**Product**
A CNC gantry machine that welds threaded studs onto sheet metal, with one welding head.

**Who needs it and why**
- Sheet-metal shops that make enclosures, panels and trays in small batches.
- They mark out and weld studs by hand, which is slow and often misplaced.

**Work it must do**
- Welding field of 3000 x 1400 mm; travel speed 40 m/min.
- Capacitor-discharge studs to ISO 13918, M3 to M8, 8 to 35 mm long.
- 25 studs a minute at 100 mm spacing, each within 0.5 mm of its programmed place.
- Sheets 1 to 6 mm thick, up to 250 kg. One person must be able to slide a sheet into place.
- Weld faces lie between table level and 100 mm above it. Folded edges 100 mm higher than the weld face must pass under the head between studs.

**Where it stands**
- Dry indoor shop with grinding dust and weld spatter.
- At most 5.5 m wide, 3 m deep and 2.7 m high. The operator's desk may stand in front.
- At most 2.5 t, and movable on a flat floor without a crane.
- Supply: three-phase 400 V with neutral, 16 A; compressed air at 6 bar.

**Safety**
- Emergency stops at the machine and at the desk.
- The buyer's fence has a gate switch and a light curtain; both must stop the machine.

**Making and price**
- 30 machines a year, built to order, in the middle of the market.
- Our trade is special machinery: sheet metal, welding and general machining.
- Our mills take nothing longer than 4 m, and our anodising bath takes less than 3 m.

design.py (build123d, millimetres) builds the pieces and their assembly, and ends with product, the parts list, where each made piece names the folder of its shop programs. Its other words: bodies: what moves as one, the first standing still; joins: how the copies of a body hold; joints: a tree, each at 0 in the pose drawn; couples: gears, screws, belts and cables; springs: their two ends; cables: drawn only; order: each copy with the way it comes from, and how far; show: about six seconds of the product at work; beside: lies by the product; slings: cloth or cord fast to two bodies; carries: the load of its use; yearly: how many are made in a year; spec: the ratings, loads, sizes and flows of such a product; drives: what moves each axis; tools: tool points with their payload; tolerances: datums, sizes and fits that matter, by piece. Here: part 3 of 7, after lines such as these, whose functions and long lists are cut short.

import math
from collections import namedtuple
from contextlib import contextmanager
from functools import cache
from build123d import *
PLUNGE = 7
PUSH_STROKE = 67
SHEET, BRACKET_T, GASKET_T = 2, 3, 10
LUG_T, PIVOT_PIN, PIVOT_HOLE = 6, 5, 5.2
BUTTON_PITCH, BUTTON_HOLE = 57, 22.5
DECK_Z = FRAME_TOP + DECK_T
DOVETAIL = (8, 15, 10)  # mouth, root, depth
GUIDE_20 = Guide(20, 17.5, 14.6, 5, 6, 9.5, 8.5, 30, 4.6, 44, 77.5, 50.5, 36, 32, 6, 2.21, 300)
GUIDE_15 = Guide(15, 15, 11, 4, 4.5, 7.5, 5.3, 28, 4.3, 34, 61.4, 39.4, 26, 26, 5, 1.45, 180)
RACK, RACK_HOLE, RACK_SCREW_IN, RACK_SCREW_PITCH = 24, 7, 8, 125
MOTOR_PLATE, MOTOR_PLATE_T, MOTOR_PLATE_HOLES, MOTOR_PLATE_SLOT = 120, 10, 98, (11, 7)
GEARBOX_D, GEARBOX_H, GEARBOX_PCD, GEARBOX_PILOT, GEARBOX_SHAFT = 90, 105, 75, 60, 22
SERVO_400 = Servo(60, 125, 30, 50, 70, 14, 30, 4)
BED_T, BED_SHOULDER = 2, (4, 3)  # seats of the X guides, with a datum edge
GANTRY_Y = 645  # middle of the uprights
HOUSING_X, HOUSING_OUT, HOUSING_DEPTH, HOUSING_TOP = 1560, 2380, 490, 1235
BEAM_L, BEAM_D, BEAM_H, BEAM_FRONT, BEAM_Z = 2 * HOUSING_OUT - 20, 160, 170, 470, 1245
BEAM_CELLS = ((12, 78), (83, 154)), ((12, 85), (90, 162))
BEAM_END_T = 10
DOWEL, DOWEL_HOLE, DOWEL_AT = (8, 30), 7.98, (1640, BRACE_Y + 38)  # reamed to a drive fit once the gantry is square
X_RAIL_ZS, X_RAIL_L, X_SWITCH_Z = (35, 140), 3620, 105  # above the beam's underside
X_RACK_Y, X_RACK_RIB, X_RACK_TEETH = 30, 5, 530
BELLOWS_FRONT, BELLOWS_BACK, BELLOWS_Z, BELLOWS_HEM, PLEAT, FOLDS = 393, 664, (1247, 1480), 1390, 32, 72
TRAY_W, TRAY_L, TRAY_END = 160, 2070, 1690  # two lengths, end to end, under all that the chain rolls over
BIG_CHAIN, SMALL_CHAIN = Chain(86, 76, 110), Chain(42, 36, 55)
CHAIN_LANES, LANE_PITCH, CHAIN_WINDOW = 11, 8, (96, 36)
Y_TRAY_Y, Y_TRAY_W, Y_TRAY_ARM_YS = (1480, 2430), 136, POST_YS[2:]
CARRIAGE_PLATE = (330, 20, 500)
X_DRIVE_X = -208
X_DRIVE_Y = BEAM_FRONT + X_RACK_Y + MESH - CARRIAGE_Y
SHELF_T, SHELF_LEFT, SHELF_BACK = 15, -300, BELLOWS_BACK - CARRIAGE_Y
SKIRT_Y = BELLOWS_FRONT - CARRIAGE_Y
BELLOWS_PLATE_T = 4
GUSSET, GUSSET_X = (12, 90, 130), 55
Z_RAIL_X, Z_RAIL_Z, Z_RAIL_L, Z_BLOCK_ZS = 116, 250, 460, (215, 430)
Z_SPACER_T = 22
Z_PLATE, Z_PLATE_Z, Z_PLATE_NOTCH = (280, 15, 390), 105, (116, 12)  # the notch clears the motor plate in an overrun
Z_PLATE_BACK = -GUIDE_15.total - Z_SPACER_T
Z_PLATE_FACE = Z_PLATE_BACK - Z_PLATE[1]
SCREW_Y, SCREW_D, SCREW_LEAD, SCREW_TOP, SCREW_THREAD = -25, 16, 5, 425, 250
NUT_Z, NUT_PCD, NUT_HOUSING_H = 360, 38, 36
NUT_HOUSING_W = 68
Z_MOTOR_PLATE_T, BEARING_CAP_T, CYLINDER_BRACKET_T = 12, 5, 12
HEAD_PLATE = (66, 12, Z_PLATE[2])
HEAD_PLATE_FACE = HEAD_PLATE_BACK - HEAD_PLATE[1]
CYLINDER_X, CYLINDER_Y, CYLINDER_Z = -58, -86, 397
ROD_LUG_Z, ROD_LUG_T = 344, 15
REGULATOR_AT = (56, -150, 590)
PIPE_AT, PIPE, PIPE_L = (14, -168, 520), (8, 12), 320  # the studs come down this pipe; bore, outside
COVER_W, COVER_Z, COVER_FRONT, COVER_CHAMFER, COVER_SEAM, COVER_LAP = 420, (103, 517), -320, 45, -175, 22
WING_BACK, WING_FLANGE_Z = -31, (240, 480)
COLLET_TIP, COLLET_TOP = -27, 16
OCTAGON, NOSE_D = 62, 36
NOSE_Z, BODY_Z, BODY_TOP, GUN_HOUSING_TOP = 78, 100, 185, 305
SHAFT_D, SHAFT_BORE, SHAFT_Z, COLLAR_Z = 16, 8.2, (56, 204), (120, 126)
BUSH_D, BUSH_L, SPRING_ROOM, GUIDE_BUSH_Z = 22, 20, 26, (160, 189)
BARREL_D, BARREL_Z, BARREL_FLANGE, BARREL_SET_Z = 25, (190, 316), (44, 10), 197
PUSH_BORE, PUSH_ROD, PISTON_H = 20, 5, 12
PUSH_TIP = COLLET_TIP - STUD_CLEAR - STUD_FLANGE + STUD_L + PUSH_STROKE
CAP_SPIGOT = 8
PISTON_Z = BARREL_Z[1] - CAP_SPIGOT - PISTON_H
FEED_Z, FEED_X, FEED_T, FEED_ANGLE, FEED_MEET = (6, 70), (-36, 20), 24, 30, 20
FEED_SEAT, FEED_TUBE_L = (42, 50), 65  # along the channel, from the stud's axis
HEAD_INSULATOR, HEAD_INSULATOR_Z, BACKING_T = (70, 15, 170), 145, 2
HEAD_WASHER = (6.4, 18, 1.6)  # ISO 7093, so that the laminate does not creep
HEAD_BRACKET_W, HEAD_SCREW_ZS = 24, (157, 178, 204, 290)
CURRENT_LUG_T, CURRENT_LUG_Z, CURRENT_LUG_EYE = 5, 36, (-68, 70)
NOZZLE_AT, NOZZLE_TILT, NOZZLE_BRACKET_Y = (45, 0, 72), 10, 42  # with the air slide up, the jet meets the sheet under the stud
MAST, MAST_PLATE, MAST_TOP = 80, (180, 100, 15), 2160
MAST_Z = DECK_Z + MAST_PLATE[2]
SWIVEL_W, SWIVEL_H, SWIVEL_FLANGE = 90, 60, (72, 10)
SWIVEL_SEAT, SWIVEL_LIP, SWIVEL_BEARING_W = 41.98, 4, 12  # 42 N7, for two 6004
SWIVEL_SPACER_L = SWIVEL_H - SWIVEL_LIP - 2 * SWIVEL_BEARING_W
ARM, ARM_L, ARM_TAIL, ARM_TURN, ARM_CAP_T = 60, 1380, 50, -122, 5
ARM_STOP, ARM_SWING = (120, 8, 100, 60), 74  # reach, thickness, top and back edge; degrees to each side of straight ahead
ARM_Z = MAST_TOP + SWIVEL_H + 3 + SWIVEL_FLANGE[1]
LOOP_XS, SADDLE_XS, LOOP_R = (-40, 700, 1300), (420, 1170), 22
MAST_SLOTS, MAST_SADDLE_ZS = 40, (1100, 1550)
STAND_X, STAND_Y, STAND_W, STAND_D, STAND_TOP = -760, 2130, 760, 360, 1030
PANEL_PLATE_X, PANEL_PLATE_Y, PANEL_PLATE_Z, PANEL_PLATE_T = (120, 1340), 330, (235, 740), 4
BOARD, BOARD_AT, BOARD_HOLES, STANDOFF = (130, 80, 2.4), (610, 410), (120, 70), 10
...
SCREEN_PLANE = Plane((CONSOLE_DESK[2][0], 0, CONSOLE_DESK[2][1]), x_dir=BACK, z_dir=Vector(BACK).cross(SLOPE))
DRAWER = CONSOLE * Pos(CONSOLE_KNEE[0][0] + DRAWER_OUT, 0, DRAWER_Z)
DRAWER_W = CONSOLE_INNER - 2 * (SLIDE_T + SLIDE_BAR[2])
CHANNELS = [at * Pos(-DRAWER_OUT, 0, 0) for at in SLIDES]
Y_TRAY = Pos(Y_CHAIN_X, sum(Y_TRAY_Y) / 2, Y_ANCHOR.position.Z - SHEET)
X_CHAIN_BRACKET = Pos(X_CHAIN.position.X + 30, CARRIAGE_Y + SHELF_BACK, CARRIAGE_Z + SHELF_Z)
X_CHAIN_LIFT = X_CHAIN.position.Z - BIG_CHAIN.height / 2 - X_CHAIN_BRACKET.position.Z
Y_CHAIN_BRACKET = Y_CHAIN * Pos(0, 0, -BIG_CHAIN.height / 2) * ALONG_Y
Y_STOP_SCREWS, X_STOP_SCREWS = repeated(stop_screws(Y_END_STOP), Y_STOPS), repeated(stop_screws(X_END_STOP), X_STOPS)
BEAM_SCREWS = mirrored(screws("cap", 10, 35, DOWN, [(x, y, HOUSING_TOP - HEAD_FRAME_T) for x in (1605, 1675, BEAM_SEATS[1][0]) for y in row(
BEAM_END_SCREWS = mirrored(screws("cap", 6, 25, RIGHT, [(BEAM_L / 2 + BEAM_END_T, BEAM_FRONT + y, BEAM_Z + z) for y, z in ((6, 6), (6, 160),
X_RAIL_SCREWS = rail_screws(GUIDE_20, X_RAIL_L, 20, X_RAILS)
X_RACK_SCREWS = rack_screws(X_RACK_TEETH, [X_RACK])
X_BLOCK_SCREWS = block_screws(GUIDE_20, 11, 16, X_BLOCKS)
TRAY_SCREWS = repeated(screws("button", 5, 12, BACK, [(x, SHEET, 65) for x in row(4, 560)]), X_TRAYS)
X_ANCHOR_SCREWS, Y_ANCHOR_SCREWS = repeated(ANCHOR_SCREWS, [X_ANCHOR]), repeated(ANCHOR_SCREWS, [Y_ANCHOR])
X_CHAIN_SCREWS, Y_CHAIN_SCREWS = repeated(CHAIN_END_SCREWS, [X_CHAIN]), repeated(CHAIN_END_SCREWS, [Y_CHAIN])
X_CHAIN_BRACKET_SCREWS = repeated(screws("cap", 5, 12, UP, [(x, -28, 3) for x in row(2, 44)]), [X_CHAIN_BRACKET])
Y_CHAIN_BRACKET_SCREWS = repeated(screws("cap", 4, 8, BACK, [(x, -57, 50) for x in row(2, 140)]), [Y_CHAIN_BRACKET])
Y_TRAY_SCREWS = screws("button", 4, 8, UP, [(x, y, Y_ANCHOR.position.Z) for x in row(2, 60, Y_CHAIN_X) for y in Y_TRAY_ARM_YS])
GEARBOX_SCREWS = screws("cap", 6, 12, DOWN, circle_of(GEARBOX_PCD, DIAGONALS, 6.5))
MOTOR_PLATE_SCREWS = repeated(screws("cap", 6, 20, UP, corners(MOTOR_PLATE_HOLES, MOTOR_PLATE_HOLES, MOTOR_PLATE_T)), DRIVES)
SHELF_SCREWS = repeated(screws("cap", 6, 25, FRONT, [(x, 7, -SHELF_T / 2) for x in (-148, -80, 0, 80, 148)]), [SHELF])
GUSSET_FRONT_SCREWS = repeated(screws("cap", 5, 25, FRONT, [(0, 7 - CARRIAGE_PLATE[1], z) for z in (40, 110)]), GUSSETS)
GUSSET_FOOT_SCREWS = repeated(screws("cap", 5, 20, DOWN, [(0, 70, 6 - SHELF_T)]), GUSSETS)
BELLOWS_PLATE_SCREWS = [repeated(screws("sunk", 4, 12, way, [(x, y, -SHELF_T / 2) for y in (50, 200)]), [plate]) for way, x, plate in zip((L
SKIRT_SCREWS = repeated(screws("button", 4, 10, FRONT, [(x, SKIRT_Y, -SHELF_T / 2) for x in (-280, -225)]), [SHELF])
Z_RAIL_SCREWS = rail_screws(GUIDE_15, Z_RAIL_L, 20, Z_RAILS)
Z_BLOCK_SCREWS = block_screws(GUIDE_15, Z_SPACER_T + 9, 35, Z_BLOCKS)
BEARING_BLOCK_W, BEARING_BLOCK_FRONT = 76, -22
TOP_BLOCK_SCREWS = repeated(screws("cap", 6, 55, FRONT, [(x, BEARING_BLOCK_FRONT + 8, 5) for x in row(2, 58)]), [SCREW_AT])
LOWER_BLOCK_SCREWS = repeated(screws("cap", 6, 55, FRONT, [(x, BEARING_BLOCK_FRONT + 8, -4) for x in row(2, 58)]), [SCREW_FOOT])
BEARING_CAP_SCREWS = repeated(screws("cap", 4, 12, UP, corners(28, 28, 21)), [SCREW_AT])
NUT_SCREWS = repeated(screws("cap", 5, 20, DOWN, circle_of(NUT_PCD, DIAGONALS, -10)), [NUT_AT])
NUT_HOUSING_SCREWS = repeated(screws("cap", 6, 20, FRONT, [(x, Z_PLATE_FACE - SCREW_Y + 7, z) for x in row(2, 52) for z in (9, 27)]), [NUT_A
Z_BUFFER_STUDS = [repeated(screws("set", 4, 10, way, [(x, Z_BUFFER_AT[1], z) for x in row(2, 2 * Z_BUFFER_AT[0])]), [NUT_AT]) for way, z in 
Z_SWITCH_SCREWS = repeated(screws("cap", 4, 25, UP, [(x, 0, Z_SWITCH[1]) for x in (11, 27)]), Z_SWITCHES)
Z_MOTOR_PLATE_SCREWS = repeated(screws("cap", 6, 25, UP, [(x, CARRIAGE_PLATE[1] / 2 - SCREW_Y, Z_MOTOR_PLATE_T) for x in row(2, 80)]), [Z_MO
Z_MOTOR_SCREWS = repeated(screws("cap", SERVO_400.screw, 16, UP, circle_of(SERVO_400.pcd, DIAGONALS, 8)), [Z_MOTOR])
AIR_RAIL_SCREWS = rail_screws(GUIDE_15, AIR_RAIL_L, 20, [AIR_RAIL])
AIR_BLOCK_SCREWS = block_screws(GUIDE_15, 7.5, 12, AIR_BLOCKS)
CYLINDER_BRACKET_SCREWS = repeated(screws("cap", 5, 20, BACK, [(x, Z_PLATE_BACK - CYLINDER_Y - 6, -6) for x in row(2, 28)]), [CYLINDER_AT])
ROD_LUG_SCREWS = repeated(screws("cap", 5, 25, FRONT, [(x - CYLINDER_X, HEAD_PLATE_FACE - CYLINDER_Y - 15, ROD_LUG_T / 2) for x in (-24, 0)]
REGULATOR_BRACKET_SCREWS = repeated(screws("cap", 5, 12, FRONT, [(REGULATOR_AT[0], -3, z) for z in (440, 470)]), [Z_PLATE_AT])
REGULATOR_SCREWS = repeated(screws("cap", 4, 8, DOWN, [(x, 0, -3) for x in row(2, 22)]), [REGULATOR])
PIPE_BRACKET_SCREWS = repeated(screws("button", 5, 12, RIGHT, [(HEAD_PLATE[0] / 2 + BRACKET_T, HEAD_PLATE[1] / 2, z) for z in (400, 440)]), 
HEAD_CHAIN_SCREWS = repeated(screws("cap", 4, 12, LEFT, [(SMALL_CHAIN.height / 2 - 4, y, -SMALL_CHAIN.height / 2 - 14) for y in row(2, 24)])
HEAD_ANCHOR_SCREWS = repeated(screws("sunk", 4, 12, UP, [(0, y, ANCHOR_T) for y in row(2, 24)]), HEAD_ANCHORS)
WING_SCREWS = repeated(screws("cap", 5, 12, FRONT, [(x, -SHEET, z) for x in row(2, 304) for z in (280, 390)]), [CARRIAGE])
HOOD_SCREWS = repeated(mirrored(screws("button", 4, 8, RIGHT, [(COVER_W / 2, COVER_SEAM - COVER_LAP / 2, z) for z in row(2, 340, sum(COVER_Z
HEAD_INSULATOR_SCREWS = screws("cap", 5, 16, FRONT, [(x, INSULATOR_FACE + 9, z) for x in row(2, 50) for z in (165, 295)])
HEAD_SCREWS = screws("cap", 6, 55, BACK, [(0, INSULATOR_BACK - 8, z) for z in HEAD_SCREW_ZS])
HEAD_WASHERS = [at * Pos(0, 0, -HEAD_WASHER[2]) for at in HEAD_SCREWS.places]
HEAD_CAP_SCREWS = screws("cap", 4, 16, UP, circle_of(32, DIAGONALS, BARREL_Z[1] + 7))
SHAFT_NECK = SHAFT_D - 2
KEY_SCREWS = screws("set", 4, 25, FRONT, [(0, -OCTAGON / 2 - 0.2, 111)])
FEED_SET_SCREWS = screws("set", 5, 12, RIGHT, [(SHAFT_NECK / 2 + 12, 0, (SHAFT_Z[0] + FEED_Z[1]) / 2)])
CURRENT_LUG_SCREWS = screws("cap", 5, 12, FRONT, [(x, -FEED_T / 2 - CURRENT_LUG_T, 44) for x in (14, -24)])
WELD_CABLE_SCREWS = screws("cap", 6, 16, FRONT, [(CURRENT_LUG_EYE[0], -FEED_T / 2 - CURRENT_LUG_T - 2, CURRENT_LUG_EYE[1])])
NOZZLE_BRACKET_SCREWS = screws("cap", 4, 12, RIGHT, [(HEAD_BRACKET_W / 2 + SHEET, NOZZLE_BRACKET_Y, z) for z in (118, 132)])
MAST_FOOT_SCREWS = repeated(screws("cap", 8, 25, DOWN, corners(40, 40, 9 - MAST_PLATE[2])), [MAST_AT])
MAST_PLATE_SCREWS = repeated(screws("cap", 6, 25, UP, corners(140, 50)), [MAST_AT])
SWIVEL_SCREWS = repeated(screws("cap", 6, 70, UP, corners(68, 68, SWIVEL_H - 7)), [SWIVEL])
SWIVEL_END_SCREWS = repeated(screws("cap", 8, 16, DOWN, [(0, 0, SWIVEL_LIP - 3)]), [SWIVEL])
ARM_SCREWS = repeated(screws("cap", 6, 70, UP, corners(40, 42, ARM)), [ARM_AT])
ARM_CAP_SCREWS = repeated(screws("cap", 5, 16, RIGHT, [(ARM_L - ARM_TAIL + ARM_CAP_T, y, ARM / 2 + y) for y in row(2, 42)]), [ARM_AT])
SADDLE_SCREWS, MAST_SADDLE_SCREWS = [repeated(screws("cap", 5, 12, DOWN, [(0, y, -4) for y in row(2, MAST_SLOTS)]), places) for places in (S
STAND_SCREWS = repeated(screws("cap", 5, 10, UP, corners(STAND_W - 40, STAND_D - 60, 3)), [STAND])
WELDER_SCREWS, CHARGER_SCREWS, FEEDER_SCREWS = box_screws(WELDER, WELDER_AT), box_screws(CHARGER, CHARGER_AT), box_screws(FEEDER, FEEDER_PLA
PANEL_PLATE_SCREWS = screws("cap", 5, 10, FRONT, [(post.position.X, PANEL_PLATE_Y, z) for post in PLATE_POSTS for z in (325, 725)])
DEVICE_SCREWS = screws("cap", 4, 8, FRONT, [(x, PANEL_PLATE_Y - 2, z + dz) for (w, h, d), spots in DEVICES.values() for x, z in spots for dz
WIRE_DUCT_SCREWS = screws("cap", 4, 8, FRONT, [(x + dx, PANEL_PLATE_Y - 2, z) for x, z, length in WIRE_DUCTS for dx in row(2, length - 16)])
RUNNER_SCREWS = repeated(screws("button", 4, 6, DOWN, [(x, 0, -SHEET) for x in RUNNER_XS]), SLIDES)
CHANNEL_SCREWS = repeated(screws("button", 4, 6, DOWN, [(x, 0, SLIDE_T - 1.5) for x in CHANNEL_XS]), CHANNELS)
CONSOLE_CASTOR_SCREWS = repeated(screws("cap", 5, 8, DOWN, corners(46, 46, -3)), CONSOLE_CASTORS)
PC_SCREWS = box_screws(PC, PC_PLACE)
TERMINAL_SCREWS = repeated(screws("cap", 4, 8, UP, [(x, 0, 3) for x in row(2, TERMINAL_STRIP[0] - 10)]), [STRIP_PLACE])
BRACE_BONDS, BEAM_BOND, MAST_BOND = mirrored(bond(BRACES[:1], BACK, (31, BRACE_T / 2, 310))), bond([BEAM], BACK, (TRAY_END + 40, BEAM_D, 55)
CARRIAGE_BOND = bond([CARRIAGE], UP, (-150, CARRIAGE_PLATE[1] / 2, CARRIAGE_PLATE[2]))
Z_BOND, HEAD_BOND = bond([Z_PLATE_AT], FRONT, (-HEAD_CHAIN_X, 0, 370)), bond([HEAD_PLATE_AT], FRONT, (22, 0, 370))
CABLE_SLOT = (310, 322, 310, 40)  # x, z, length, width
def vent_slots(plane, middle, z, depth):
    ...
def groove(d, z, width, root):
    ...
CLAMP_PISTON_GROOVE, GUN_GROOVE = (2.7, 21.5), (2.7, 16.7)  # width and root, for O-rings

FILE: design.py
@cache
def make_beam():
    plane, top, rib = end_view(-BEAM_L / 2), BEAM_H + X_RACK_RIB - BED_T, (X_RACK_Y - BED_SHOULDER[0], X_RACK_Y + RACK)
    switches = [(at.position.X, X_SWITCH_Z) for at in X_SWITCHES]
    with BuildPart() as beam:  # no mill here takes its length, so the guides' seats are cast on it
        prism(plane, [(0, 0), (BEAM_D, 0), (BEAM_D, BEAM_H), (rib[1], BEAM_H), (rib[1], top), (rib[0], top), (rib[0], BEAM_H), (0, BEAM_H)], BEAM_L)
        for z in X_RAIL_ZS:
            prism(plane, centred(BED_T, GUIDE_20.width + 2 * BED_SHOULDER[0], BED_T / 2, z), BEAM_L, CUT)
        for ys in BEAM_CELLS[0]:
            for zs in BEAM_CELLS[1]:
                prism(plane, rectangle(*ys, *zs), BEAM_L, CUT)
        rods(12, BEAM_CELLS[0][0][0], BACK, [(x, 0, z) for x, z in switches], CUT)  # M12 x 1 for the limit switches
        rods(8, BEAM_D - BEAM_CELLS[0][0][1], FRONT, [(x, BEAM_D, z) for x, z in switches], CUT)  # for their leads
        rods(DOWEL_HOLE, BEAM_CELLS[1][0][0], UP, [(at.position.X, DOWEL_AT[1] - BEAM_FRONT, 0) for at in DOWELS], CUT)
        tap(beam, X_RAIL_SCREWS, X_RACK_SCREWS, X_STOP_SCREWS, BEAM_SCREWS, TRAY_SCREWS, BEAM_BOND, at=BEAM, beyond=3)
        tap(beam, BEAM_END_SCREWS, at=BEAM)
    return beam.part


@cache
def make_beam_end():
    front, back, top = BELLOWS_FRONT + PLEAT - BEAM_FRONT, BELLOWS_BACK - PLEAT - BEAM_FRONT, BELLOWS_Z[1] - PLEAT - BEAM_Z
    inside = [(front, 0), (BEAM_D, 0), (BEAM_D, 100), (back, BELLOWS_HEM - BEAM_Z), (back, top), (front, top)]
    with BuildPart() as plate:  # the bellows' cuff lies round its rim
        prism(end_view(0), inside, BEAM_END_T)
        drill(plate, BEAM_END_SCREWS, at=BEAM * Pos(BEAM_L / 2, 0, 0))
    return plate.part


@cache
def make_x_chain_tray():
    with BuildPart() as tray:
        folded(end_view(-TRAY_L / 2), [(0, 80), (0, 0), (TRAY_W, 0), (TRAY_W, 50)], TRAY_L)
        slot_holes(tray, TRAY_SCREWS, RIGHT, at=X_TRAYS[0])
        pierce(tray, X_ANCHOR_SCREWS, at=X_TRAYS[0])
    return tray.part


@cache
def make_y_chain_tray():
    length, half = Y_TRAY_Y[1] - Y_TRAY_Y[0], Y_TRAY_W / 2
    with BuildPart() as tray:
        folded(side_view(length / 2), [(-half, 50), (-half, 0), (half, 0), (half, 50)], length)
        slot_holes(tray, Y_TRAY_SCREWS, BACK, at=Y_TRAY)
        pierce(tray, Y_ANCHOR_SCREWS, at=Y_TRAY)
    return tray.part


@cache
def make_y_chain_bracket():
    wall = GANTRY_Y + HOUSING_DEPTH / 2 - Y_CHAIN_BRACKET.position.Y
    with BuildPart() as bracket:
        folded(end_view(-80), [(wall, 76), (wall, -3), (10, -3)], 160, BRACKET_T)
        prism(side_view(wall + 3), centred(*CHAIN_WINDOW, 0, BIG_CHAIN.height / 2 + 8), 3, CUT, r=12)
        drill(bracket, Y_CHAIN_BRACKET_SCREWS, Y_CHAIN_SCREWS, at=Y_CHAIN_BRACKET)
    return bracket.part


@cache
def make_motor_plate():
    with BuildPart() as plate:
        prism(Plane.XY, centred(MOTOR_PLATE, MOTOR_PLATE), MOTOR_PLATE_T, r=6)
        rods(GEARBOX_PILOT, MOTOR_PLATE_T, UP, [(0, 0, 0)], CUT)
        slots(Plane.XY, *MOTOR_PLATE_SLOT, 0, [p[:2] for p in corners(MOTOR_PLATE_HOLES, MOTOR_PLATE_HOLES)], MOTOR_PLATE_T)  # they set the mesh
        drill(plate, GEARBOX_SCREWS, sink=7)
    return plate.part


# ---------------------------------------------------------------- carriage
@cache
def make_carriage_plate():
    width, thickness, height = CARRIAGE_PLATE
    with BuildPart() as plate:
        prism(side_view(thickness), rectangle(-width / 2, width / 2, 0, height), thickness, r=3)
        drill(plate, X_BLOCK_SCREWS, SHELF_SCREWS, GUSSET_FRONT_SCREWS, at=CARRIAGE, sink=10)
        tap(plate, Z_RAIL_SCREWS, TOP_BLOCK_SCREWS, LOWER_BLOCK_SCREWS, WING_SCREWS, at=CARRIAGE, beyond=12)
        tap(plate, Z_MOTOR_PLATE_SCREWS, HEAD_CHAIN_SCREWS, Z_SWITCH_SCREWS, CARRIAGE_BOND, at=CARRIAGE)
    return plate.part


@cache
def make_motor_shelf():
    half, back, front = CARRIAGE_PLATE[0] / 2, CARRIAGE_PLATE[1], SKIRT_Y + SHEET
    with BuildPart() as shelf:
        outline = [(SHELF_LEFT, front), (-half - 8, front), (-half - 8, back), (half, back), (half, SHELF_BACK), (SHELF_LEFT, SHELF_BACK)]
        prism(Plane.XY.offset(-SHELF_T), outline, SHELF_T, r=6.5)
        rods(60, SHELF_T, DOWN, [(X_DRIVE_X, X_DRIVE_Y, 0)], CUT)  # the pinion goes through
        drill(shelf, GUSSET_FOOT_SCREWS, at=SHELF, sink=7)
        tap(shelf, MOTOR_PLATE_SCREWS, X_CHAIN_BRACKET_SCREWS, at=SHELF, beyond=8)
        tap(shelf, SHELF_SCREWS, SKIRT_SCREWS, *BELLOWS_PLATE_SCREWS, at=SHELF)
    return shelf.part


@cache
def make_shelf_gusset():
    thickness, depth, height = GUSSET
    with BuildPart() as gusset:
        prism(end_view(-thickness / 2), [(0, 0), (depth, 0), (depth, 24), (48, 34), (26, height), (0, height)], thickness, r=4)
        tap(gusset, GUSSET_FRONT_SCREWS, GUSSET_FOOT_SCREWS, at=GUSSETS[0])
    return gusset.part


def bellows_plate(k):
    front, foot, hem = SKIRT_Y + SHEET, BELLOWS_Z[0] - BELLOWS_Z[1], BELLOWS_HEM - BELLOWS_Z[1]
    outline = [(front, 0), (front, foot), (SKIRT_Y + PLEAT, foot), (SKIRT_Y + PLEAT, -PLEAT), (SHELF_BACK - PLEAT, -PLEAT), (SHELF_BACK - PLEAT, hem), (SHELF_BACK, hem), (SHELF_BACK, 0)]
    with BuildPart() as plate:
        prism(end_view(0), outline, BELLOWS_PLATE_T, r=2)
        drill(plate, BELLOWS_PLATE_SCREWS[k], at=BELLOWS_PLATES[k])
    return plate.part


@cache
def make_left_bellows_plate():
    return bellows_plate(0)


@cache
def make_right_bellows_plate():
    return bellows_plate(1)


@cache
def make_drive_skirt():
    with BuildPart() as skirt:
        prism(side_view(SKIRT_Y + SHEET), rectangle(SHELF_LEFT - BELLOWS_PLATE_T, -CARRIAGE_PLATE[0] / 2 - 1, BELLOWS_Z[0] - BELLOWS_Z[1], 0), SHEET, r=2)
        drill(skirt, SKIRT_SCREWS, at=SHELF)
    return skirt.part


@cache
def make_x_chain_bracket():
    with BuildPart() as bracket:
        folded(end_view(-35), [(-42, 0), (0, 0), (0, X_CHAIN_LIFT - 3), (120, X_CHAIN_LIFT - 3)], 70, BRACKET_T)
        drill(bracket, X_CHAIN_BRACKET_SCREWS, X_CHAIN_SCREWS, at=X_CHAIN_BRACKET)
    return bracket.part


@cache
def make_z_spacer():
    length = Z_BLOCK_ZS[1] - Z_BLOCK_ZS[0] + GUIDE_15.steel
    with BuildPart() as spacer:
        prism(side_view(Z_SPACER_T), centred(GUIDE_15.block + 2, length), Z_SPACER_T)
        drill(spacer, Z_BLOCK_SCREWS, at=Z_SPACERS[0])
    return spacer.part


@cache
def make_z_plate():
    (width, thickness, height), (notch, depth) = Z_PLATE, Z_PLATE_NOTCH
    top = Z_PLATE_Z + height
    half = [(width / 2, Z_PLATE_Z), (width / 2, top), (notch / 2 + depth, top), (notch / 2, top - depth)]
    with BuildPart() as plate:
        prism(side_view(thickness), half + [(-x, z) for x, z in half[::-1]], thickness, r=9)
        drill(plate, Z_BLOCK_SCREWS, NUT_HOUSING_SCREWS, CYLINDER_BRACKET_SCREWS, at=Z_PLATE_AT, sink=8)
        tap(plate, AIR_RAIL_SCREWS, REGULATOR_BRACKET_SCREWS, HEAD_ANCHOR_SCREWS, Z_BOND, at=Z_PLATE_AT, beyond=10)
    return plate.part


def bearing_block(z0, z1):
    prism(Plane.XY.offset(z0), rectangle(-BEARING_BLOCK_W / 2, BEARING_BLOCK_W / 2, BEARING_BLOCK_FRONT, -SCREW_Y), z1 - z0, r=2)


@cache
def make_fixed_bearing_block():
    with BuildPart() as housing:
        bearing_block(-5, 15.8)  # 0.2 low, so that the cap clamps the rings
        rods(28, 16, UP, [(0, 0, 0)], CUT)  # two 7001
        rods(23, 5, DOWN, [(0, 0, 0)], CUT)
        drill(housing, TOP_BLOCK_SCREWS, at=SCREW_AT, sink=9)
        tap(housing, BEARING_CAP_SCREWS, at=SCREW_AT)
    return housing.part


@cache
def make_floating_bearing_block():
    with BuildPart() as housing:
        bearing_block(-13, 5)
        rods(26, 18, DOWN, [(0, 0, 5)], CUT)  # 6000, free to slide
        drill(housing, LOWER_BLOCK_SCREWS, at=SCREW_FOOT, sink=9)
    return housing.part


@cache
def make_bearing_cap():
    with BuildPart() as cap:
        prism(Plane.XY.offset(16), centred(40, 40), BEARING_CAP_T, r=5)
        rods(23, BEARING_CAP_T, UP, [(0, 0, 16)], CUT)
        drill(cap, BEARING_CAP_SCREWS, at=SCREW_AT)
    return cap.part


@cache
def make_nut_housing():
    with BuildPart() as housing:
        prism(Plane.XY, rectangle(-NUT_HOUSING_W / 2, NUT_HOUSING_W / 2, Z_PLATE_BACK - SCREW_Y, 22), NUT_HOUSING_H, r=2)
        rods(28, NUT_HOUSING_H, UP, [(0, 0, 0)], CUT)
        tap(housing, NUT_SCREWS, NUT_HOUSING_SCREWS, *Z_BUFFER_STUDS, at=NUT_AT)
    return housing.part


@cache
def make_z_motor_plate():
    with BuildPart() as plate:
        prism(Plane.XY, rectangle(-50, 50, -33, CARRIAGE_PLATE[1] - SCREW_Y), Z_MOTOR_PLATE_T, r=4)
        rods(SERVO_400.pilot, Z_MOTOR_PLATE_T, UP, [(0, 0, 0)], CUT)
        drill(plate, Z_MOTOR_PLATE_SCREWS, at=Z_MOTOR_PLATE)
        tap(plate, Z_MOTOR_SCREWS, at=Z_MOTOR_PLATE, beyond=6)
    return plate.part


@cache
def make_cylinder_bracket():
    with BuildPart() as bracket:
        prism(Plane.XY, rectangle(-24, 24, -22, Z_PLATE_FACE - CYLINDER_Y), -CYLINDER_BRACKET_T, r=2)
        rods(22.5, CYLINDER_BRACKET_T, DOWN, [(0, 0, 0)], CUT)
        tap(bracket, CYLINDER_BRACKET_SCREWS, at=CYLINDER_AT)
    return bracket.part


@cache
def make_rod_lug():
    face = HEAD_PLATE_FACE - CYLINDER_Y
    with BuildPart() as lug:
        prism(Plane.XY, [(-14, 14), (-14, face - 15), (12 - CYLINDER_X, face - 15), (12 - CYLINDER_X, face), (15, face), (15, 14)], ROD_LUG_T, r=5.5)
        rods(10, ROD_LUG_T, UP, [(0, 0, 0)], CUT)  # M10 x 1.25
        drill(lug, ROD_LUG_SCREWS, at=ROD_LUG)
    return lug.part


@cache
def make_head_plate():
    width, thickness, height = HEAD_PLATE
    with BuildPart() as plate:
        prism(side_view(thickness), rectangle(-width / 2, width / 2, Z_PLATE_Z, Z_PLATE_Z + height), thickness, r=3)
        drill(plate, AIR_BLOCK_SCREWS, at=HEAD_PLATE_AT, sink=6)
        tap(plate, ROD_LUG_SCREWS, HEAD_ANCHOR_SCREWS, HEAD_BOND, repeated(HEAD_INSULATOR_SCREWS, [HEAD]), at=HEAD_PLATE_AT, beyond=6)
        tap(plate, PIPE_BRACKET_SCREWS, at=HEAD_PLATE_AT)
    return plate.part


@cache
def make_regulator_bracket():
    wall = Z_PLATE_FACE - REGULATOR_AT[1]
    with BuildPart() as bracket:
        folded(end_view(-18), [(wall, 425 - REGULATOR_AT[2]), (wall, 0), (-20, 0)], 36, BRACKET_T)
        drill(bracket, REGULATOR_BRACKET_SCREWS, REGULATOR_SCREWS, at=REGULATOR)
    return bracket.part


BULKHEAD_D = 18


@cache
def make_pipe_bracket():
    side, front, plate = HEAD_PLATE[0] / 2 - PIPE_AT[0], -19, HEAD_PLATE_FACE - PIPE_AT[1]
    back, foot = plate + HEAD_PLATE[1], 388 - PIPE_AT[2]
    with BuildPart() as bracket:
        folded(side_view(back), [(side + BRACKET_T, foot), (side + BRACKET_T, 0), (front, 0)], back - front, BRACKET_T)
        prism(end_view(front), [(front, foot), (plate - 25, foot), (front, -45)], 2 * side + BRACKET_T, CUT)
        prism(end_view(front), [(-front, 0), (-front, -12), (back, -60), (back, 0)], 2 * side + BRACKET_T, CUT)
        rods(BULKHEAD_D + 0.5, BRACKET_T, DOWN, [(0, 0, 0)], CUT)
        drill(bracket, PIPE_BRACKET_SCREWS, at=BULKHEAD)
    return bracket.part


@cache
def make_stud_pipe():
    return ring(*PIPE, 0, PIPE_L)


def cover_wing(side):
    outer, front = COVER_W / 2 - SHEET, COVER_SEAM - COVER_LAP
    with BuildPart() as wing:
        folded(Plane.XY.offset(WING_FLANGE_Z[0]), [(side * outer, front), (side * outer, 0), (side * 142, 0)][::side], WING_FLANGE_Z[1] - WING_FLANGE_Z[0])
        block(side * (outer - SHEET), side * outer, front, WING_BACK, *COVER_Z)
        drill(wing, WING_SCREWS, at=CARRIAGE)
        pierce(wing, HOOD_SCREWS, at=CARRIAGE)
    return wing.part


@cache
def make_right_cover_wing():
    return cover_wing(1)


@cache
def make_left_cover_wing():
    return cover_wing(-1)


@cache
def make_cover_hood():
    half = [(COVER_W / 2 - COVER_CHAMFER, COVER_FRONT), (COVER_W / 2, COVER_FRONT + COVER_CHAMFER), (COVER_W / 2, COVER_SEAM)]
    with BuildPart() as hood:
        folded(Plane.XY.offset(COVER_Z[0]), [(-x, y) for x, y in half[::-1]] + half, COVER_Z[1] - COVER_Z[0])
        drill(hood, HOOD_SCREWS, at=CARRIAGE)
    return hood.part


# ---------------------------------------------------------------- weld head
def octagon(z0, z1):
    prism(Plane.XY.offset(z0), [p[:2] for p in circle_of(OCTAGON / math.cos(math.pi / 8), [22.5 + 45 * k for k in range(8)])], z1 - z0)


@cache
def make_head_insulator():
    width, thickness, height = HEAD_INSULATOR
    with BuildPart() as plate:
        prism(side_view(INSULATOR_BACK), rectangle(-width / 2, width / 2, HEAD_INSULATOR_Z, HEAD_INSULATOR_Z + height), thickness, r=3)
        drill(plate, HEAD_INSULATOR_SCREWS, sink=10)
        drill(plate, HEAD_SCREWS)
        with Locations(*HEAD_WASHERS):
            Cylinder(HEAD_WASHER[1] / 2 + 0.5, thickness, align=ON_FLOOR, mode=CUT)
    return plate.part

@cache
def make_insulator_backing():
    """Covers the heads of the gun's screws, which are at weld voltage."""
    width, _, height = HEAD_INSULATOR
    with BuildPart() as sheet:
        prism(side_view(INSULATOR_BACK + BACKING_T), rectangle(-width / 2, width / 2, HEAD_INSULATOR_Z, HEAD_INSULATOR_Z + height), BACKING_T, r=3)
        drill(sheet, HEAD_INSULATOR_SCREWS)
    return sheet.part


HEAD_SLOT, HEAD_SLOT_Y, HEAD_SLOT_ZS = (32, 16), (OCTAGON / 2 + INSULATOR_FACE) / 2, (228, 266)


@cache
def make_head_bracket():
    plane, face, top = end_view(-HEAD_BRACKET_W / 2), OCTAGON / 2, HEAD_INSULATOR_Z + HEAD_INSULATOR[2]
    with BuildPart() as bracket:
        prism(plane, [(face, BODY_Z), (face + 14, BODY_Z), (INSULATOR_FACE, HEAD_INSULATOR_Z), (INSULATOR_FACE, top), (face, top)], HEAD_BRACKET_W, r=2)
        slots(plane, *HEAD_SLOT, 90, [(HEAD_SLOT_Y, z) for z in HEAD_SLOT_ZS], HEAD_BRACKET_W)
        drill(bracket, HEAD_SCREWS)
        tap(bracket, NOZZLE_BRACKET_SCREWS)
    return bracket.part


@cache
def make_gun_body():
    bush_top = NOSE_Z + BUSH_L
    with BuildPart() as body:
        octagon(BODY_Z, BODY_TOP)
        turned([(0, NOSE_Z), (NOSE_D - 2, NOSE_Z), (NOSE_D, NOSE_Z + 1), (NOSE_D, BODY_Z), (0, BODY_Z)])
        turned([(OCTAGON - 16, BODY_Z), (OCTAGON + 12, BODY_Z), (OCTAGON + 12, BODY_Z + 7)], CUT)
        turned([(0, NOSE_Z), (BUSH_D, NOSE_Z), (BUSH_D, bush_top), (18, bush_top), (18, COLLAR_Z[0]), (SPRING_ROOM, COLLAR_Z[0]), (SPRING_ROOM, BODY_TOP), (0, BODY_TOP)], CUT)
        tap(body, HEAD_SCREWS)
        tap(body, KEY_SCREWS, beyond=1)
    return body.part


ROD_WASHER = (5.3, 15, 1)  # backs the rod's seal
PUSH_FLOOR, BARREL_SEAT = PISTON_Z - PUSH_STROKE, SHAFT_Z[1] + ROD_WASHER[2]
RETURN_PORT, PORT_FLAT = (BARREL_D / 2 - 1, 0, PUSH_FLOOR - 7), 16
PORT_SLOT, PORT_SLOT_Z = (PORT_FLAT + PLUNGE, PORT_FLAT), RETURN_PORT[2] + PLUNGE / 2


@cache
def make_gun_housing():
    with BuildPart() as housing:
        octagon(BODY_TOP, GUN_HOUSING_TOP)
        rods(SPRING_ROOM + 0.1, GUN_HOUSING_TOP, UP, [(0, 0, 0)], CUT)
        slots(end_view(0), *PORT_SLOT, 90, [(0, PORT_SLOT_Z)], OCTAGON / 2)  # the cylinder's lower fitting rises and falls in it
        for way in (LEFT, FRONT):
            rods(7, OCTAGON / 2, way, [(0, 0, BARREL_SET_Z)], CUT)  # for the key of the set screws
        tap(housing, HEAD_SCREWS)
    return housing.part


@cache
def make_gun_cylinder():
    """The loading cylinder rides on the gun's shaft, so its rod backs the stud while the shaft plunges."""
    (z0, z1), (flange, thickness), gallery, (x, _, z) = BARREL_Z, BARREL_FLANGE, PUSH_FLOOR - 13, RETURN_PORT
    with BuildPart() as cylinder:
        turned([(SHAFT_D, z0), (BARREL_D - 1, z0), (BARREL_D, z0 + 0.5), (BARREL_D, z1 - thickness), (flange, z1 - thickness), (flange, z1), (PUSH_BORE + 1, z1), (PUSH_BORE, z1 - 1), (PUSH_BORE, PUSH_FLOOR),
                (12, PUSH_FLOOR), (12, gallery), (PUSH_ROD + 0.1, gallery), (PUSH_ROD + 0.1, BARREL_SEAT + 2), (7.5, BARREL_SEAT + 2), (7.5, BARREL_SEAT), (SHAFT_D, BARREL_SEAT)])
        block(x, flange, -flange, flange, z - PORT_FLAT / 2, z + PORT_FLAT / 2, CUT)
        rods(5, 7, LEFT, [RETURN_PORT], CUT)  # M5 air port
        for way in (LEFT, FRONT):
            rods(5, BARREL_D, way, [(0, 0, BARREL_SET_Z)], CUT)  # M5
        tap(cylinder, HEAD_CAP_SCREWS, beyond=2)
    return cylinder.part


CAP_TOP, CAP_SEAL_Z = BARREL_Z[1] + 20, BARREL_Z[1] - CAP_SPIGOT / 2


@cache
def make_gun_cap():
    d, rim, seat = PUSH_BORE - 0.06, BARREL_FLANGE[0], BARREL_Z[1]
    foot, flange = seat - CAP_SPIGOT, seat + 7
    with BuildPart() as cap:
        turned([(4.2, foot), (d - 1, foot), (d, foot + 0.5), *groove(d, CAP_SEAL_Z, *GUN_GROOVE), (d, seat), (rim, seat), (rim, flange - 0.5), (rim - 1, flange), (22, flange),
                (22, CAP_TOP - 1), (20, CAP_TOP), (5, CAP_TOP), (5, CAP_TOP - 7), (4.2, CAP_TOP - 7)])  # M5 air port on top
        drill(cap, HEAD_CAP_SCREWS)
    return cap.part


@cache
def make_guide_bush():
    d, (z0, z1) = SPRING_ROOM + 0.03, GUIDE_BUSH_Z
    with BuildPart() as bush:
        turned([(SHAFT_D + 1, z0), (d - 1, z0), (d, z0 + 1), (d, z1 - 0.5), (d - 1, z1), (SHAFT_D, z1), (SHAFT_D, z0 + 0.5)])
    return bush.part


KEYWAY, KEYWAY_Z = (PLUNGE + 7, 4.2), KEY_SCREWS.places[0].position.Z - PLUNGE / 2
SHAFT_FLAT, SHAFT_FLAT_Z = 6, FEED_SET_SCREWS.places[0].position.Z
SHAFT_GROOVE = (5, SHAFT_NECK)


@cache
def make_gun_shaft():
    """Carries the feed block below and the loading cylinder above; neither the studs nor the weld current pass through it."""
    d, (z0, z1) = SHAFT_D - 0.05, SHAFT_Z
    with BuildPart() as shaft:
        turned([(SHAFT_BORE, z0), (d - 1, z0), (d, z0 + 0.5), (d, COLLAR_Z[0]), (24, COLLAR_Z[0]), (24, COLLAR_Z[1]), (d, COLLAR_Z[1]), *groove(d, BARREL_SET_Z, *SHAFT_GROOVE), (d, z1 - 0.5), (d - 1, z1), (SHAFT_BORE, z1)])
        block(SHAFT_NECK / 2, d, -d, d, SHAFT_FLAT_Z - SHAFT_FLAT / 2, SHAFT_FLAT_Z + SHAFT_FLAT / 2, CUT)  # for the feed block's set screw
        slots(side_view(2 - SHAFT_D / 2), *KEYWAY, 90, [(0, KEYWAY_Z)], 3)  # keeps it from turning
    return shaft.part


@cache
def make_loading_piston():
    d, top = PUSH_BORE - 0.08, PISTON_Z + PISTON_H
    with BuildPart() as piston:
        turned([(PUSH_ROD, PISTON_Z), (d - 1, PISTON_Z), (d, PISTON_Z + 0.5), *groove(d, PISTON_Z + PISTON_H / 2, *GUN_GROOVE), (d, top - 0.5), (d - 1, top), (PUSH_ROD, top)])  # M5 through
    return piston.part


@cache
def make_push_rod():
    """A change part: it is longer by as much as the stud is shorter."""
    with BuildPart() as rod:
        rods(PUSH_ROD, PISTON_Z + PISTON_H - 1 - PUSH_TIP, UP, [(0, 0, PUSH_TIP)])  # M5 where it enters the piston
    return rod.part


FEED_CHANNEL, NUT_THREAD, SWING_W = 8.1, 16, 8
SWING_FLOOR = [(0, FEED_Z[1] - 40), *[(p.X, p.Z) for p in ((FEED_AXIS * Pos(0, 0, s)).position for s in ((FEED_Z[1] - 40 - FEED_MEET) / math.cos(math.radians(FEED_ANGLE)), 20))]]


@cache
def make_feed_block():
    """Turns studs up to 35 long from the channel into the collet, and carries the weld current from the lug to the collet's flange."""
    (x0, x1), (z0, z1), slope = FEED_X, FEED_Z, math.tan(math.radians(FEED_ANGLE))
    mouth = (FEED_AXIS * Pos(0, 0, FEED_SEAT[1])).position
    with BuildPart() as feed:
        prism(side_view(FEED_T / 2), [(x1, z0), (x1, z1), (mouth.X + (z1 - mouth.Z) / slope, z1), (x0, mouth.Z + (x0 - mouth.X) * slope), (x0, CURRENT_LUG_Z), (-14, z0)], FEED_T)
        turned([(0, z0), (NUT_THREAD, z0), (NUT_THREAD, COLLET_TOP - 1.5), (NUT_THREAD - 1, COLLET_TOP - 1.5), (NUT_THREAD - 1, COLLET_TOP), (SHAFT_BORE, COLLET_TOP), (SHAFT_BORE, SHAFT_Z[0]),
                (SHAFT_D, SHAFT_Z[0]), (SHAFT_D, z1), (0, z1)], CUT)  # M16 x 1 below
        with Locations(FEED_AXIS):
            Cylinder(FEED_CHANNEL / 2, FEED_SEAT[1], align=ON_FLOOR, mode=CUT)
        with Locations(FEED_AXIS * Pos(0, 0, FEED_SEAT[0])):
            Cylinder(PIPE[1] / 2 + 0.05, FEED_SEAT[1] - FEED_SEAT[0] + 1, align=ON_FLOOR, mode=CUT)  # flat-bottomed, so the tube leaves no groove
        prism(side_view(SWING_W / 2), [(0, z1), *SWING_FLOOR, (SWING_FLOOR[-1][0], z1)], SWING_W, CUT)  # the stud's tail swings over in here, and the blast escapes
        rods(SWING_W, z1, UP, [(SWING_FLOOR[-1][0], 0, SWING_FLOOR[-1][1])], CUT)
        tap(feed, CURRENT_LUG_SCREWS)
        rods(FEED_SET_SCREWS.d, x1, RIGHT, [(0, 0, SHAFT_FLAT_Z)], CUT)  # M5
    return feed.part


@cache
def make_feed_tube():
    return ring(*PIPE, 0, FEED_TUBE_L)


@cache
def make_current_lug():
    x, z = CURRENT_LUG_EYE
    with BuildPart() as lug:
        prism(side_view(-FEED_T / 2), [(22, CURRENT_LUG_Z), (22, 54), (-22, 54), (x + 2, z + 13), (x - 13, z + 8), (x - 10, z - 9), (-30, CURRENT_LUG_Z)], CURRENT_LUG_T, r=4)
        drill(lug, CURRENT_LUG_SCREWS, WELD_CABLE_SCREWS)
    return lug.part


COLLET_SLIT, COLLET_D, COLLET_BORE, COLLET_LAND, COLLET_RAMP, COLLET_FLANGE = (1.6, 39), 11, 5.7, 7, 30, (14.8, 3)
COLLET_RAMP_TOP = COLLET_TIP + COLLET_LAND + (SHAFT_BORE - COLLET_BORE) / 2 / math.tan(math.radians(COLLET_RAMP))
COLLET_RING_Z, COLLET_GROOVE = COLLET_TIP + 5, (3, 10)


@cache
def make_collet():
    """For studs M6 x 8 to 35, ISO 13918. It wears; it is changed, with the feed block, tubes and hose, for M3 to M8.

    The push rod drives the stud's flange through the four fingers and stays behind the stud as its backstop.
    The fingers, drawn in by the ring, grip 7 of the shank with 20 N each; they pass the current, and none of the weld force.
    """
    top, land, (flange, thickness) = COLLET_TOP, COLLET_TIP + COLLET_LAND, COLLET_FLANGE
    with BuildPart() as collet:
        turned([(COLLET_BORE, COLLET_TIP), (COLLET_D - 3, COLLET_TIP), (COLLET_D, COLLET_TIP + 2.5), *groove(COLLET_D, COLLET_RING_Z, *COLLET_GROOVE), (COLLET_D, top - thickness), (flange, top - thickness), (flange, top),
                (SHAFT_BORE + 1, top), (SHAFT_BORE, top - 0.5), (SHAFT_BORE, COLLET_RAMP_TOP), (COLLET_BORE, land)])
        for turn in (0, 90):
            with Locations(Pos(0, 0, COLLET_TIP) * Rot(0, 0, turn)):
                Box(20, *COLLET_SLIT, align=ON_FLOOR, mode=CUT)
    return collet.part


NUT_HEX, NUT_TOP, NUT_RELIEF = (FEED_Z[0] - 7, FEED_Z[0] - 2), COLLET_TOP - COLLET_FLANGE[1], NUT_THREAD - 1.6


@cache
def make_union_nut():
    """Screws into the feed block, and presses the collet's flange on the copper."""
    with BuildPart() as nut:
        hexagon(19, *NUT_HEX)
        turned([(0, NUT_HEX[1]), (NUT_RELIEF, NUT_HEX[1]), (NUT_RELIEF, FEED_Z[0]), (NUT_THREAD, FEED_Z[0]), (NUT_THREAD, NUT_TOP - 0.5), (NUT_THREAD - 1, NUT_TOP), (0, NUT_TOP)])  # M16 x 1
        rods(COLLET_D + 0.8, NUT_TOP - NUT_HEX[0], UP, [(0, 0, NUT_HEX[0])], CUT)
    return nut.part


@cache
def make_nozzle_bracket():
    wall, y, end = HEAD_BRACKET_W / 2, NOZZLE_BRACKET_Y, (NOZZLE * Pos(11, 0, -SHEET)).position
    with BuildPart() as bracket:
        folded(side_view(y + 10), [(wall, 140), (wall, end.Z + (end.X - wall) * math.tan(math.radians(NOZZLE_TILT))), (end.X, end.Z)], y + 20)
        block(wall, wall + 2 * SHEET + 1, -10, y - 10, 0, 140, CUT)
        with Locations(NOZZLE):
            block(-40, -11, -10, y - 10, -10, 10, CUT)
            rods(8.5, SHEET, DOWN, [(0, 0, 0)], CUT)
        drill(bracket, NOZZLE_BRACKET_SCREWS)
    return bracket.part


# ---------------------------------------------------------------- mast
def t_slot(u, face):
    """Slot 8 with its mouth at v = face, going down."""
    return [(u - 4, face), (u - 4, face - 4), (u - 7, face - 4), (u - 7, face - 10), (u + 7, face - 10), (u + 7, face - 4), (u + 4, face - 4), (u + 4, face)]


def quarter_turns(points, turns=(0, 90, 180, 270)):
    return [tuple(Vector(*p).rotate(Axis.Z, a))[:2] for a in turns for p in points]


@cache
def make_mast():
    half, height = MAST / 2, MAST_TOP - ARM_STOP[1] - MAST_Z
    with BuildPart() as mast:
        prism(Plane.XY, quarter_turns([(half - 2, half), *t_slot(MAST_SLOTS / 2, half)[::-1], *t_slot(-MAST_SLOTS / 2, half)[::-1], (2 - half, half)]), height)
        prism(Plane.XY, quarter_turns([(8, 16), (8, half - 5), (-8, half - 5), (-8, 16)]), height, CUT)
        tap(mast, MAST_FOOT_SCREWS, SWIVEL_SCREWS, at=MAST_AT)
    return mast.part


@cache
def make_mast_plate():
    with BuildPart() as plate:
        prism(Plane.XY, centred(*MAST_PLATE[:2]), -MAST_PLATE[2], r=6)
        drill(plate, MAST_PLATE_SCREWS, at=MAST_AT)
        drill(plate, MAST_FOOT_SCREWS, at=MAST_AT, sink=10)
        tap(plate, MAST_BOND, at=MAST_AT, beyond=9)
    return plate.part


@cache
def make_arm_stop():
    """Clamped between the mast and the swivel block; the arm's flanks meet its upturned ends."""
    reach, thickness, top, back = ARM_STOP
    half = SWIVEL_W / 2
    with BuildPart() as stop:
        folded(side_view(back), [(-reach, top), (-reach, -thickness), (reach, -thickness), (reach, top)], back + half, thickness)
        for side in (1, -1):
            block(side * half, side * (reach + 1), -half - 1, 0, -thickness - 1, top + 1, CUT)
        rods(30, thickness, DOWN, [(0, 0, 0)], CUT)  # the head of the swivel's end screw turns in here
        drill(stop, SWIVEL_SCREWS, at=SWIVEL)
    return stop.part


@cache
def make_swivel_block():
    with BuildPart() as swivel:
        prism(Plane.XY, centred(SWIVEL_W, SWIVEL_W), SWIVEL_H, r=6)
        rods(36, SWIVEL_H, UP, [(0, 0, 0)], CUT)
        rods(SWIVEL_SEAT, SWIVEL_H, UP, [(0, 0, SWIVEL_LIP)], CUT)
        drill(swivel, SWIVEL_SCREWS, at=SWIVEL, sink=8)
    return swivel.part


@cache
def make_swivel_spacer():
    with BuildPart() as spacer:  # between the outer rings
        turned([(36, 0), (41, 0), (41.8, 0.4), (41.8, SWIVEL_SPACER_L), (36, SWIVEL_SPACER_L)])
    return spacer.part


@cache
def make_swivel_pin():
    flange, thickness = SWIVEL_FLANGE
    top = ARM_Z - MAST_TOP
    with BuildPart() as pin:
        turned([(0, SWIVEL_LIP), (19, SWIVEL_LIP), (20.01, SWIVEL_LIP + 0.5), (20.01, SWIVEL_H), (26, SWIVEL_H), (26, top - thickness), (flange, top - thickness), (flange, top - 0.5), (flange - 1, top), (0, top)])  # 20 k6
        tap(pin, SWIVEL_END_SCREWS, at=SWIVEL)
        tap(pin, ARM_SCREWS, at=ARM_AT * Pos(0, 0, -top), beyond=2)
    return pin.part


@cache
def make_mast_arm():
    half, plane = ARM / 2, Plane((-ARM_TAIL, 0, ARM / 2), x_dir=BACK, z_dir=RIGHT)
    flank = [(-half, v + dv) if dv else (2 - half, v) for v in (12, -12) for dv in (3, 0, -3)]
    with BuildPart() as arm:
        prism(plane, quarter_turns([(half - 2, half), *t_slot(0, half)[::-1], (2 - half, half), (-half, half - 2), *flank, (-half, 2 - half)], (0, 180)), ARM_L)
        prism(plane, centred(28, 30), ARM_L, CUT)
        rods(4.1, 15, DOWN, [(x, y, ARM) for x in LOOP_XS for y in row(2, 2 * LOOP_R)], CUT)
        drill(arm, ARM_SCREWS, at=ARM_AT)
        tap(arm, ARM_CAP_SCREWS, SADDLE_SCREWS, at=ARM_AT)
    return arm.part


@cache
def make_arm_cap():
    with BuildPart() as cap:
        prism(end_view(0), centred(ARM + 4, ARM + 4, 0, ARM / 2), ARM_CAP_T, r=3)
        drill(cap, ARM_CAP_SCREWS, at=ARM_AT * Pos(ARM_L - ARM_TAIL, 0, 0))
    return cap.part


LOOP_WIRE, LOOP_LEG = 4, 55


@cache
def make_tube_loop():
    with BuildPart() as loop:
        with BuildLine(Plane.YZ) as path:
            Line((-LOOP_R, 0), (-LOOP_R, LOOP_LEG))
            ThreePointArc((-LOOP_R, LOOP_LEG), (0, LOOP_LEG + LOOP_R), (LOOP_R, LOOP_LEG))
            Line((LOOP_R, LOOP_LEG), (LOOP_R, 0))
        with BuildSketch():
            with Locations((0, -LOOP_R)):
                Circle(LOOP_WIRE / 2)
        sweep(path=path.line)
    return loop.part


@cache
def make_welder_stand():
    height, leg = STAND_TOP - DECK_Z, STAND_W / 2 - 40
    with BuildPart() as stand:
        folded(side_view(STAND_D / 2), [(-STAND_W / 2, 0), (-leg, 0), (-leg, height - 3), (leg, height - 3), (leg, 0), (STAND_W / 2, 0)], STAND_D, BRACKET_T)
        prism(end_view(-STAND_W / 2), centred(STAND_D - 100, height - 90, 0, height / 2), STAND_W, CUT, r=15)
        drill(stand, STAND_SCREWS, at=STAND)
        pierce(stand, WELDER_SCREWS, CHARGER_SCREWS, at=STAND)
    return stand.part


# ---------------------------------------------------------------- electrics
@cache
def make_mounting_plate():
    x, z, length, width = CABLE_SLOT
    with BuildPart() as plate:
        prism(side_view(PANEL_PLATE_T), rectangle(*PANEL_PLATE_X, *PANEL_PLATE_Z), PANEL_PLATE_T, r=5)
        slots(side_view(PANEL_PLATE_T), length, width, 0, [(x, z)], PANEL_PLATE_T)
        rods(3, PANEL_PLATE_T, BACK, [(BOARD_AT[0] + u, 0, BOARD_AT[1] + v) for u, v, _ in corners(*BOARD_HOLES)], CUT)  # M3
        drill(plate, PANEL_PLATE_SCREWS, at=PANEL_PLATE)
        tap(plate, DEVICE_SCREWS, WIRE_DUCT_SCREWS, at=PANEL_PLATE, beyond=2)
    return plate.part


@cache
def make_valve_board():
    with BuildPart() as board:
        Box(*BOARD, align=ON_FLOOR)
        rods(3.2, BOARD[2], UP, corners(*BOARD_HOLES), CUT)
    return board.part


# ---------------------------------------------------------------- console
@cache
def make_console_side():
    with BuildPart() as side:
        prism(side_view(SHEET / 2), [(0, CONSOLE_Z), *CONSOLE_DESK, *CONSOLE_KNEE], SHEET)
    return side.part


@cache
def make_console_desk():
    behind = SCREEN_PLANE.offset(-SHEET)
    with BuildPart() as desk:
        folded(side_view(CONSOLE_INNER / 2), CONSOLE_DESK[::-1], CONSOLE_INNER)
        prism(behind, centred(*SCREEN, *SCREEN_AT), SHEET, CUT, r=2)
        with Locations(*[behind.location * Pos(CONSOLE_BUTTON_X, y) for y in CONSOLE_BUTTON_YS]):
            Cylinder(BUTTON_HOLE / 2, SHEET, align=ON_FLOOR, mode=CUT)
    return desk.part


@cache
def make_console_front():
    width, z0, z1 = CONSOLE_OPENING
    with BuildPart() as front:
        folded(side_view(CONSOLE_INNER / 2), CONSOLE_KNEE[::-1], CONSOLE_INNER)
        block(CONSOLE_FACE - SHEET, CONSOLE_FACE, -width / 2, width / 2, z0, z1, CUT)
    return front.part


CONSOLE_GLAND = (0, 230, 160)


@cache
def make_console_back():
    with BuildPart() as back:
        block(0, SHEET, -CONSOLE_INNER / 2, CONSOLE_INNER / 2, CONSOLE_Z + CONSOLE_FLOOR_T, CONSOLE_TOP - SHEET)
        vent_slots(end_view(0), 0, 820, SHEET)
        rods(32.5, SHEET, RIGHT, [CONSOLE_GLAND], CUT)
    return back.part


@cache
def make_console_floor():
    with BuildPart() as floor:
        block(0, CONSOLE_KNEE[-1][0] - SHEET, -CONSOLE_INNER / 2, CONSOLE_INNER / 2, CONSOLE_Z, CONSOLE_Z + CONSOLE_FLOOR_T)
        tap(floor, CONSOLE_CASTOR_SCREWS, PC_SCREWS, TERMINAL_SCREWS, at=CONSOLE, beyond=2)
    return floor.part


@cache
def make_drawer_tray():
    with BuildPart() as tray:
        folded(end_view(-DRAWER_L), [(-DRAWER_W / 2, 45), (-DRAWER_W / 2, 0), (DRAWER_W / 2, 0), (DRAWER_W / 2, 45)], DRAWER_L)
        drill(tray, RUNNER_SCREWS, at=DRAWER)
    return tray.part


@cache
def make_slide_bar():
    with BuildPart() as bar:
        Box(*SLIDE_BAR, align=ON_FLOOR)
        tap(bar, CHANNEL_SCREWS, at=CHANNELS[0] * Pos(0, 0, SLIDE_T), beyond=2)
    return bar.part


@cache
def make_drawer_front():
    z0, z1 = DRAWER_FRONT_Z
    with BuildPart() as front:
        folded(side_view(CONSOLE_INNER / 2), [(DRAWER_LIP, z1), (0, z1), (0, z0), (DRAWER_LIP, z0)], CONSOLE_INNER)
    return front.part


@cache
def make_drawer_end():
    with BuildPart() as end:
        prism(side_view(SHEET / 2), rectangle(0, DRAWER_LIP, *DRAWER_FRONT_Z), SHEET, r=SHEET)
    return end.part


@cache
def make_mouse_shelf():
    with BuildPart() as shelf:
        folded(end_view(-110), [(BRACKET_T, -45), (BRACKET_T, -BRACKET_T), (170, -BRACKET_T), (170, -25)], 220, BRACKET_T)
    return shelf.part


# ---------------------------------------------------------------- springs
GUN_SPRING = (2.5, 22, GUIDE_BUSH_Z[0] - COLLAR_Z[1])  # wire, outside, fitted length
GUN_SPRING_FREE = 37  # 8.7 N/mm: 26 N at first touch; the Z axis sets the plunge, and so a weld force from 39 N (1.5 mm, aluminium) to 83 N (6.5 mm, steel)


def ring(bore, d, z0, z1):
    with BuildPart() as piece:
        turned([(bore, z0), (d, z0), (d, z1), (bore, z1)])
    return piece.part


@cache
def make_gun_spring():
    wire, d, length = GUN_SPRING
    return ring(d - 2 * wire, d, 0, length)


# ================================================================ bought pieces
# ---------------------------------------------------------------- fasteners, seals and bearings
@cache
def make_screw(kind, d, length):
    tip = [(0, -length), (0.8 * d, -length), (d, 0.1 * d - length)]
    head, top, key = {
        "cap": ([(d, 0), (CAP_HEAD[d], 0), (CAP_HEAD[d], 0.9 * d), (CAP_HEAD[d] - 0.2 * d, d)], d, 0.8 * d),
        "button": ([(d, 0), (1.9 * d, 0), (1.9 * d, 0.1 * d), (1.5 * d, 0.38 * d), (0.8 * d, 0.55 * d)], 0.55 * d, 0.62 * d),
        "sunk": ([(d, -0.62 * d), (2.24 * d, 0)], 0, 0.62 * d),
        "set": ([(d, 0)], 0, 0.5 * d),
    }[kind]
    with BuildPart() as screw:
        turned([*tip, *head, (0, top)])
        hexagon(key, top - 0.45 * d, top, CUT)
    return screw.part


@cache
def make_nut(d, af, height):
    with BuildPart() as nut:
        hexagon(af, 0, height)
        rods(d, height, UP, [(0, 0, 0)], CUT)
    return nut.part


@cache
def make_ring(bore, d, height):
    return ring(bore, d, 0, height)


@cache
def make_o_ring(bore, cord):
    with BuildPart() as seal:
        Torus((bore + cord) / 2, cord / 2)
    return seal.part


@cache
def make_pivot_pin():
    with BuildPart() as pin:
        turned([(0, 0), (PIVOT_PIN - 0.8, 0), (PIVOT_PIN, 0.8), (PIVOT_PIN, 2 * LUG_T - 0.8), (PIVOT_PIN - 0.8, 2 * LUG_T), (0, 2 * LUG_T)])
    return pin.part


@cache
def make_dowel():
    d, length = DOWEL[0] + 0.01, DOWEL[1]  # m6
    with BuildPart() as pin:
        turned([(0, -length), (d - 1, -length), (d, 1.6 - length), (d, -0.5), (d - 1, 0), (0, 0)])
    return pin.part


@cache
def make_slot_nut():
    with BuildPart() as nut:
        block(-10, 10, -3.9, 3.9, 1, 4)
        block(-10, 10, -6.5, 6.5, 4, 9)
        rods(5, 9, UP, [(0, 0, 0)], CUT)
    return nut.part


NUT_IN_TRACK = (-3, -10.3)  # below the table's face


@cache
def make_track_nut():
    mouth, root, depth = DOVETAIL
    top, foot = NUT_IN_TRACK
    flank = mouth / 2 + (root - mouth) / 2 * (top - foot) / (depth - 2)
    with BuildPart() as nut:
        prism(end_view(-10), [(mouth / 2, top), (-mouth / 2, top), (-flank, foot), (flank, foot)], 20)
        rods(6, depth + 1, DOWN, [(0, 0, 0)], CUT)
    return nut.part


@cache
def make_standoff():
    with BuildPart() as standoff:
        hexagon(5.5, 0, STANDOFF)
        rods(3, 6, DOWN, [(0, 0, 0)])
        rods(3, 6, DOWN, [(0, 0, STANDOFF)], CUT)
    return standoff.part


@cache
def make_gland(d):
    with BuildPart() as gland:
        hexagon(1.25 * d, 0, d / 4)
        turned([(0, -10), (d, -10), (d, 0), (1.15 * d, 0), (1.15 * d, 0.8 * d), (0.85 * d, d), (0, d)])
        rods(0.7 * d, d + 10, UP, [(0, 0, -10)], CUT)
    return gland.part


@cache
def make_grommet(d, wall):
    with BuildPart() as grommet:
        turned([(d - 12, -wall - 2), (d + 1, -wall - 2), (d + 1, -wall), (d, -wall), (d, 0), (d + 8, 0), (d + 8, 3), (d - 12, 3)])
    return grommet.part


@cache
def make_slot_edging(wall):
    _, _, length, width = CABLE_SLOT
    with BuildPart() as edging:
        for more, z0, z1, mode in ((8, 0, 2, Mode.ADD), (0, -wall, 0, Mode.ADD), (1, -wall - 2, -wall, Mode.ADD), (-6, -wall - 2, 2, CUT)):
            with BuildSketch(Plane.XY.offset(z0)) as layer:
                SlotOverall(length + more, width + more)
            extrude(layer.sketch, amount=z1 - z0, mode=mode)
    return edging.part
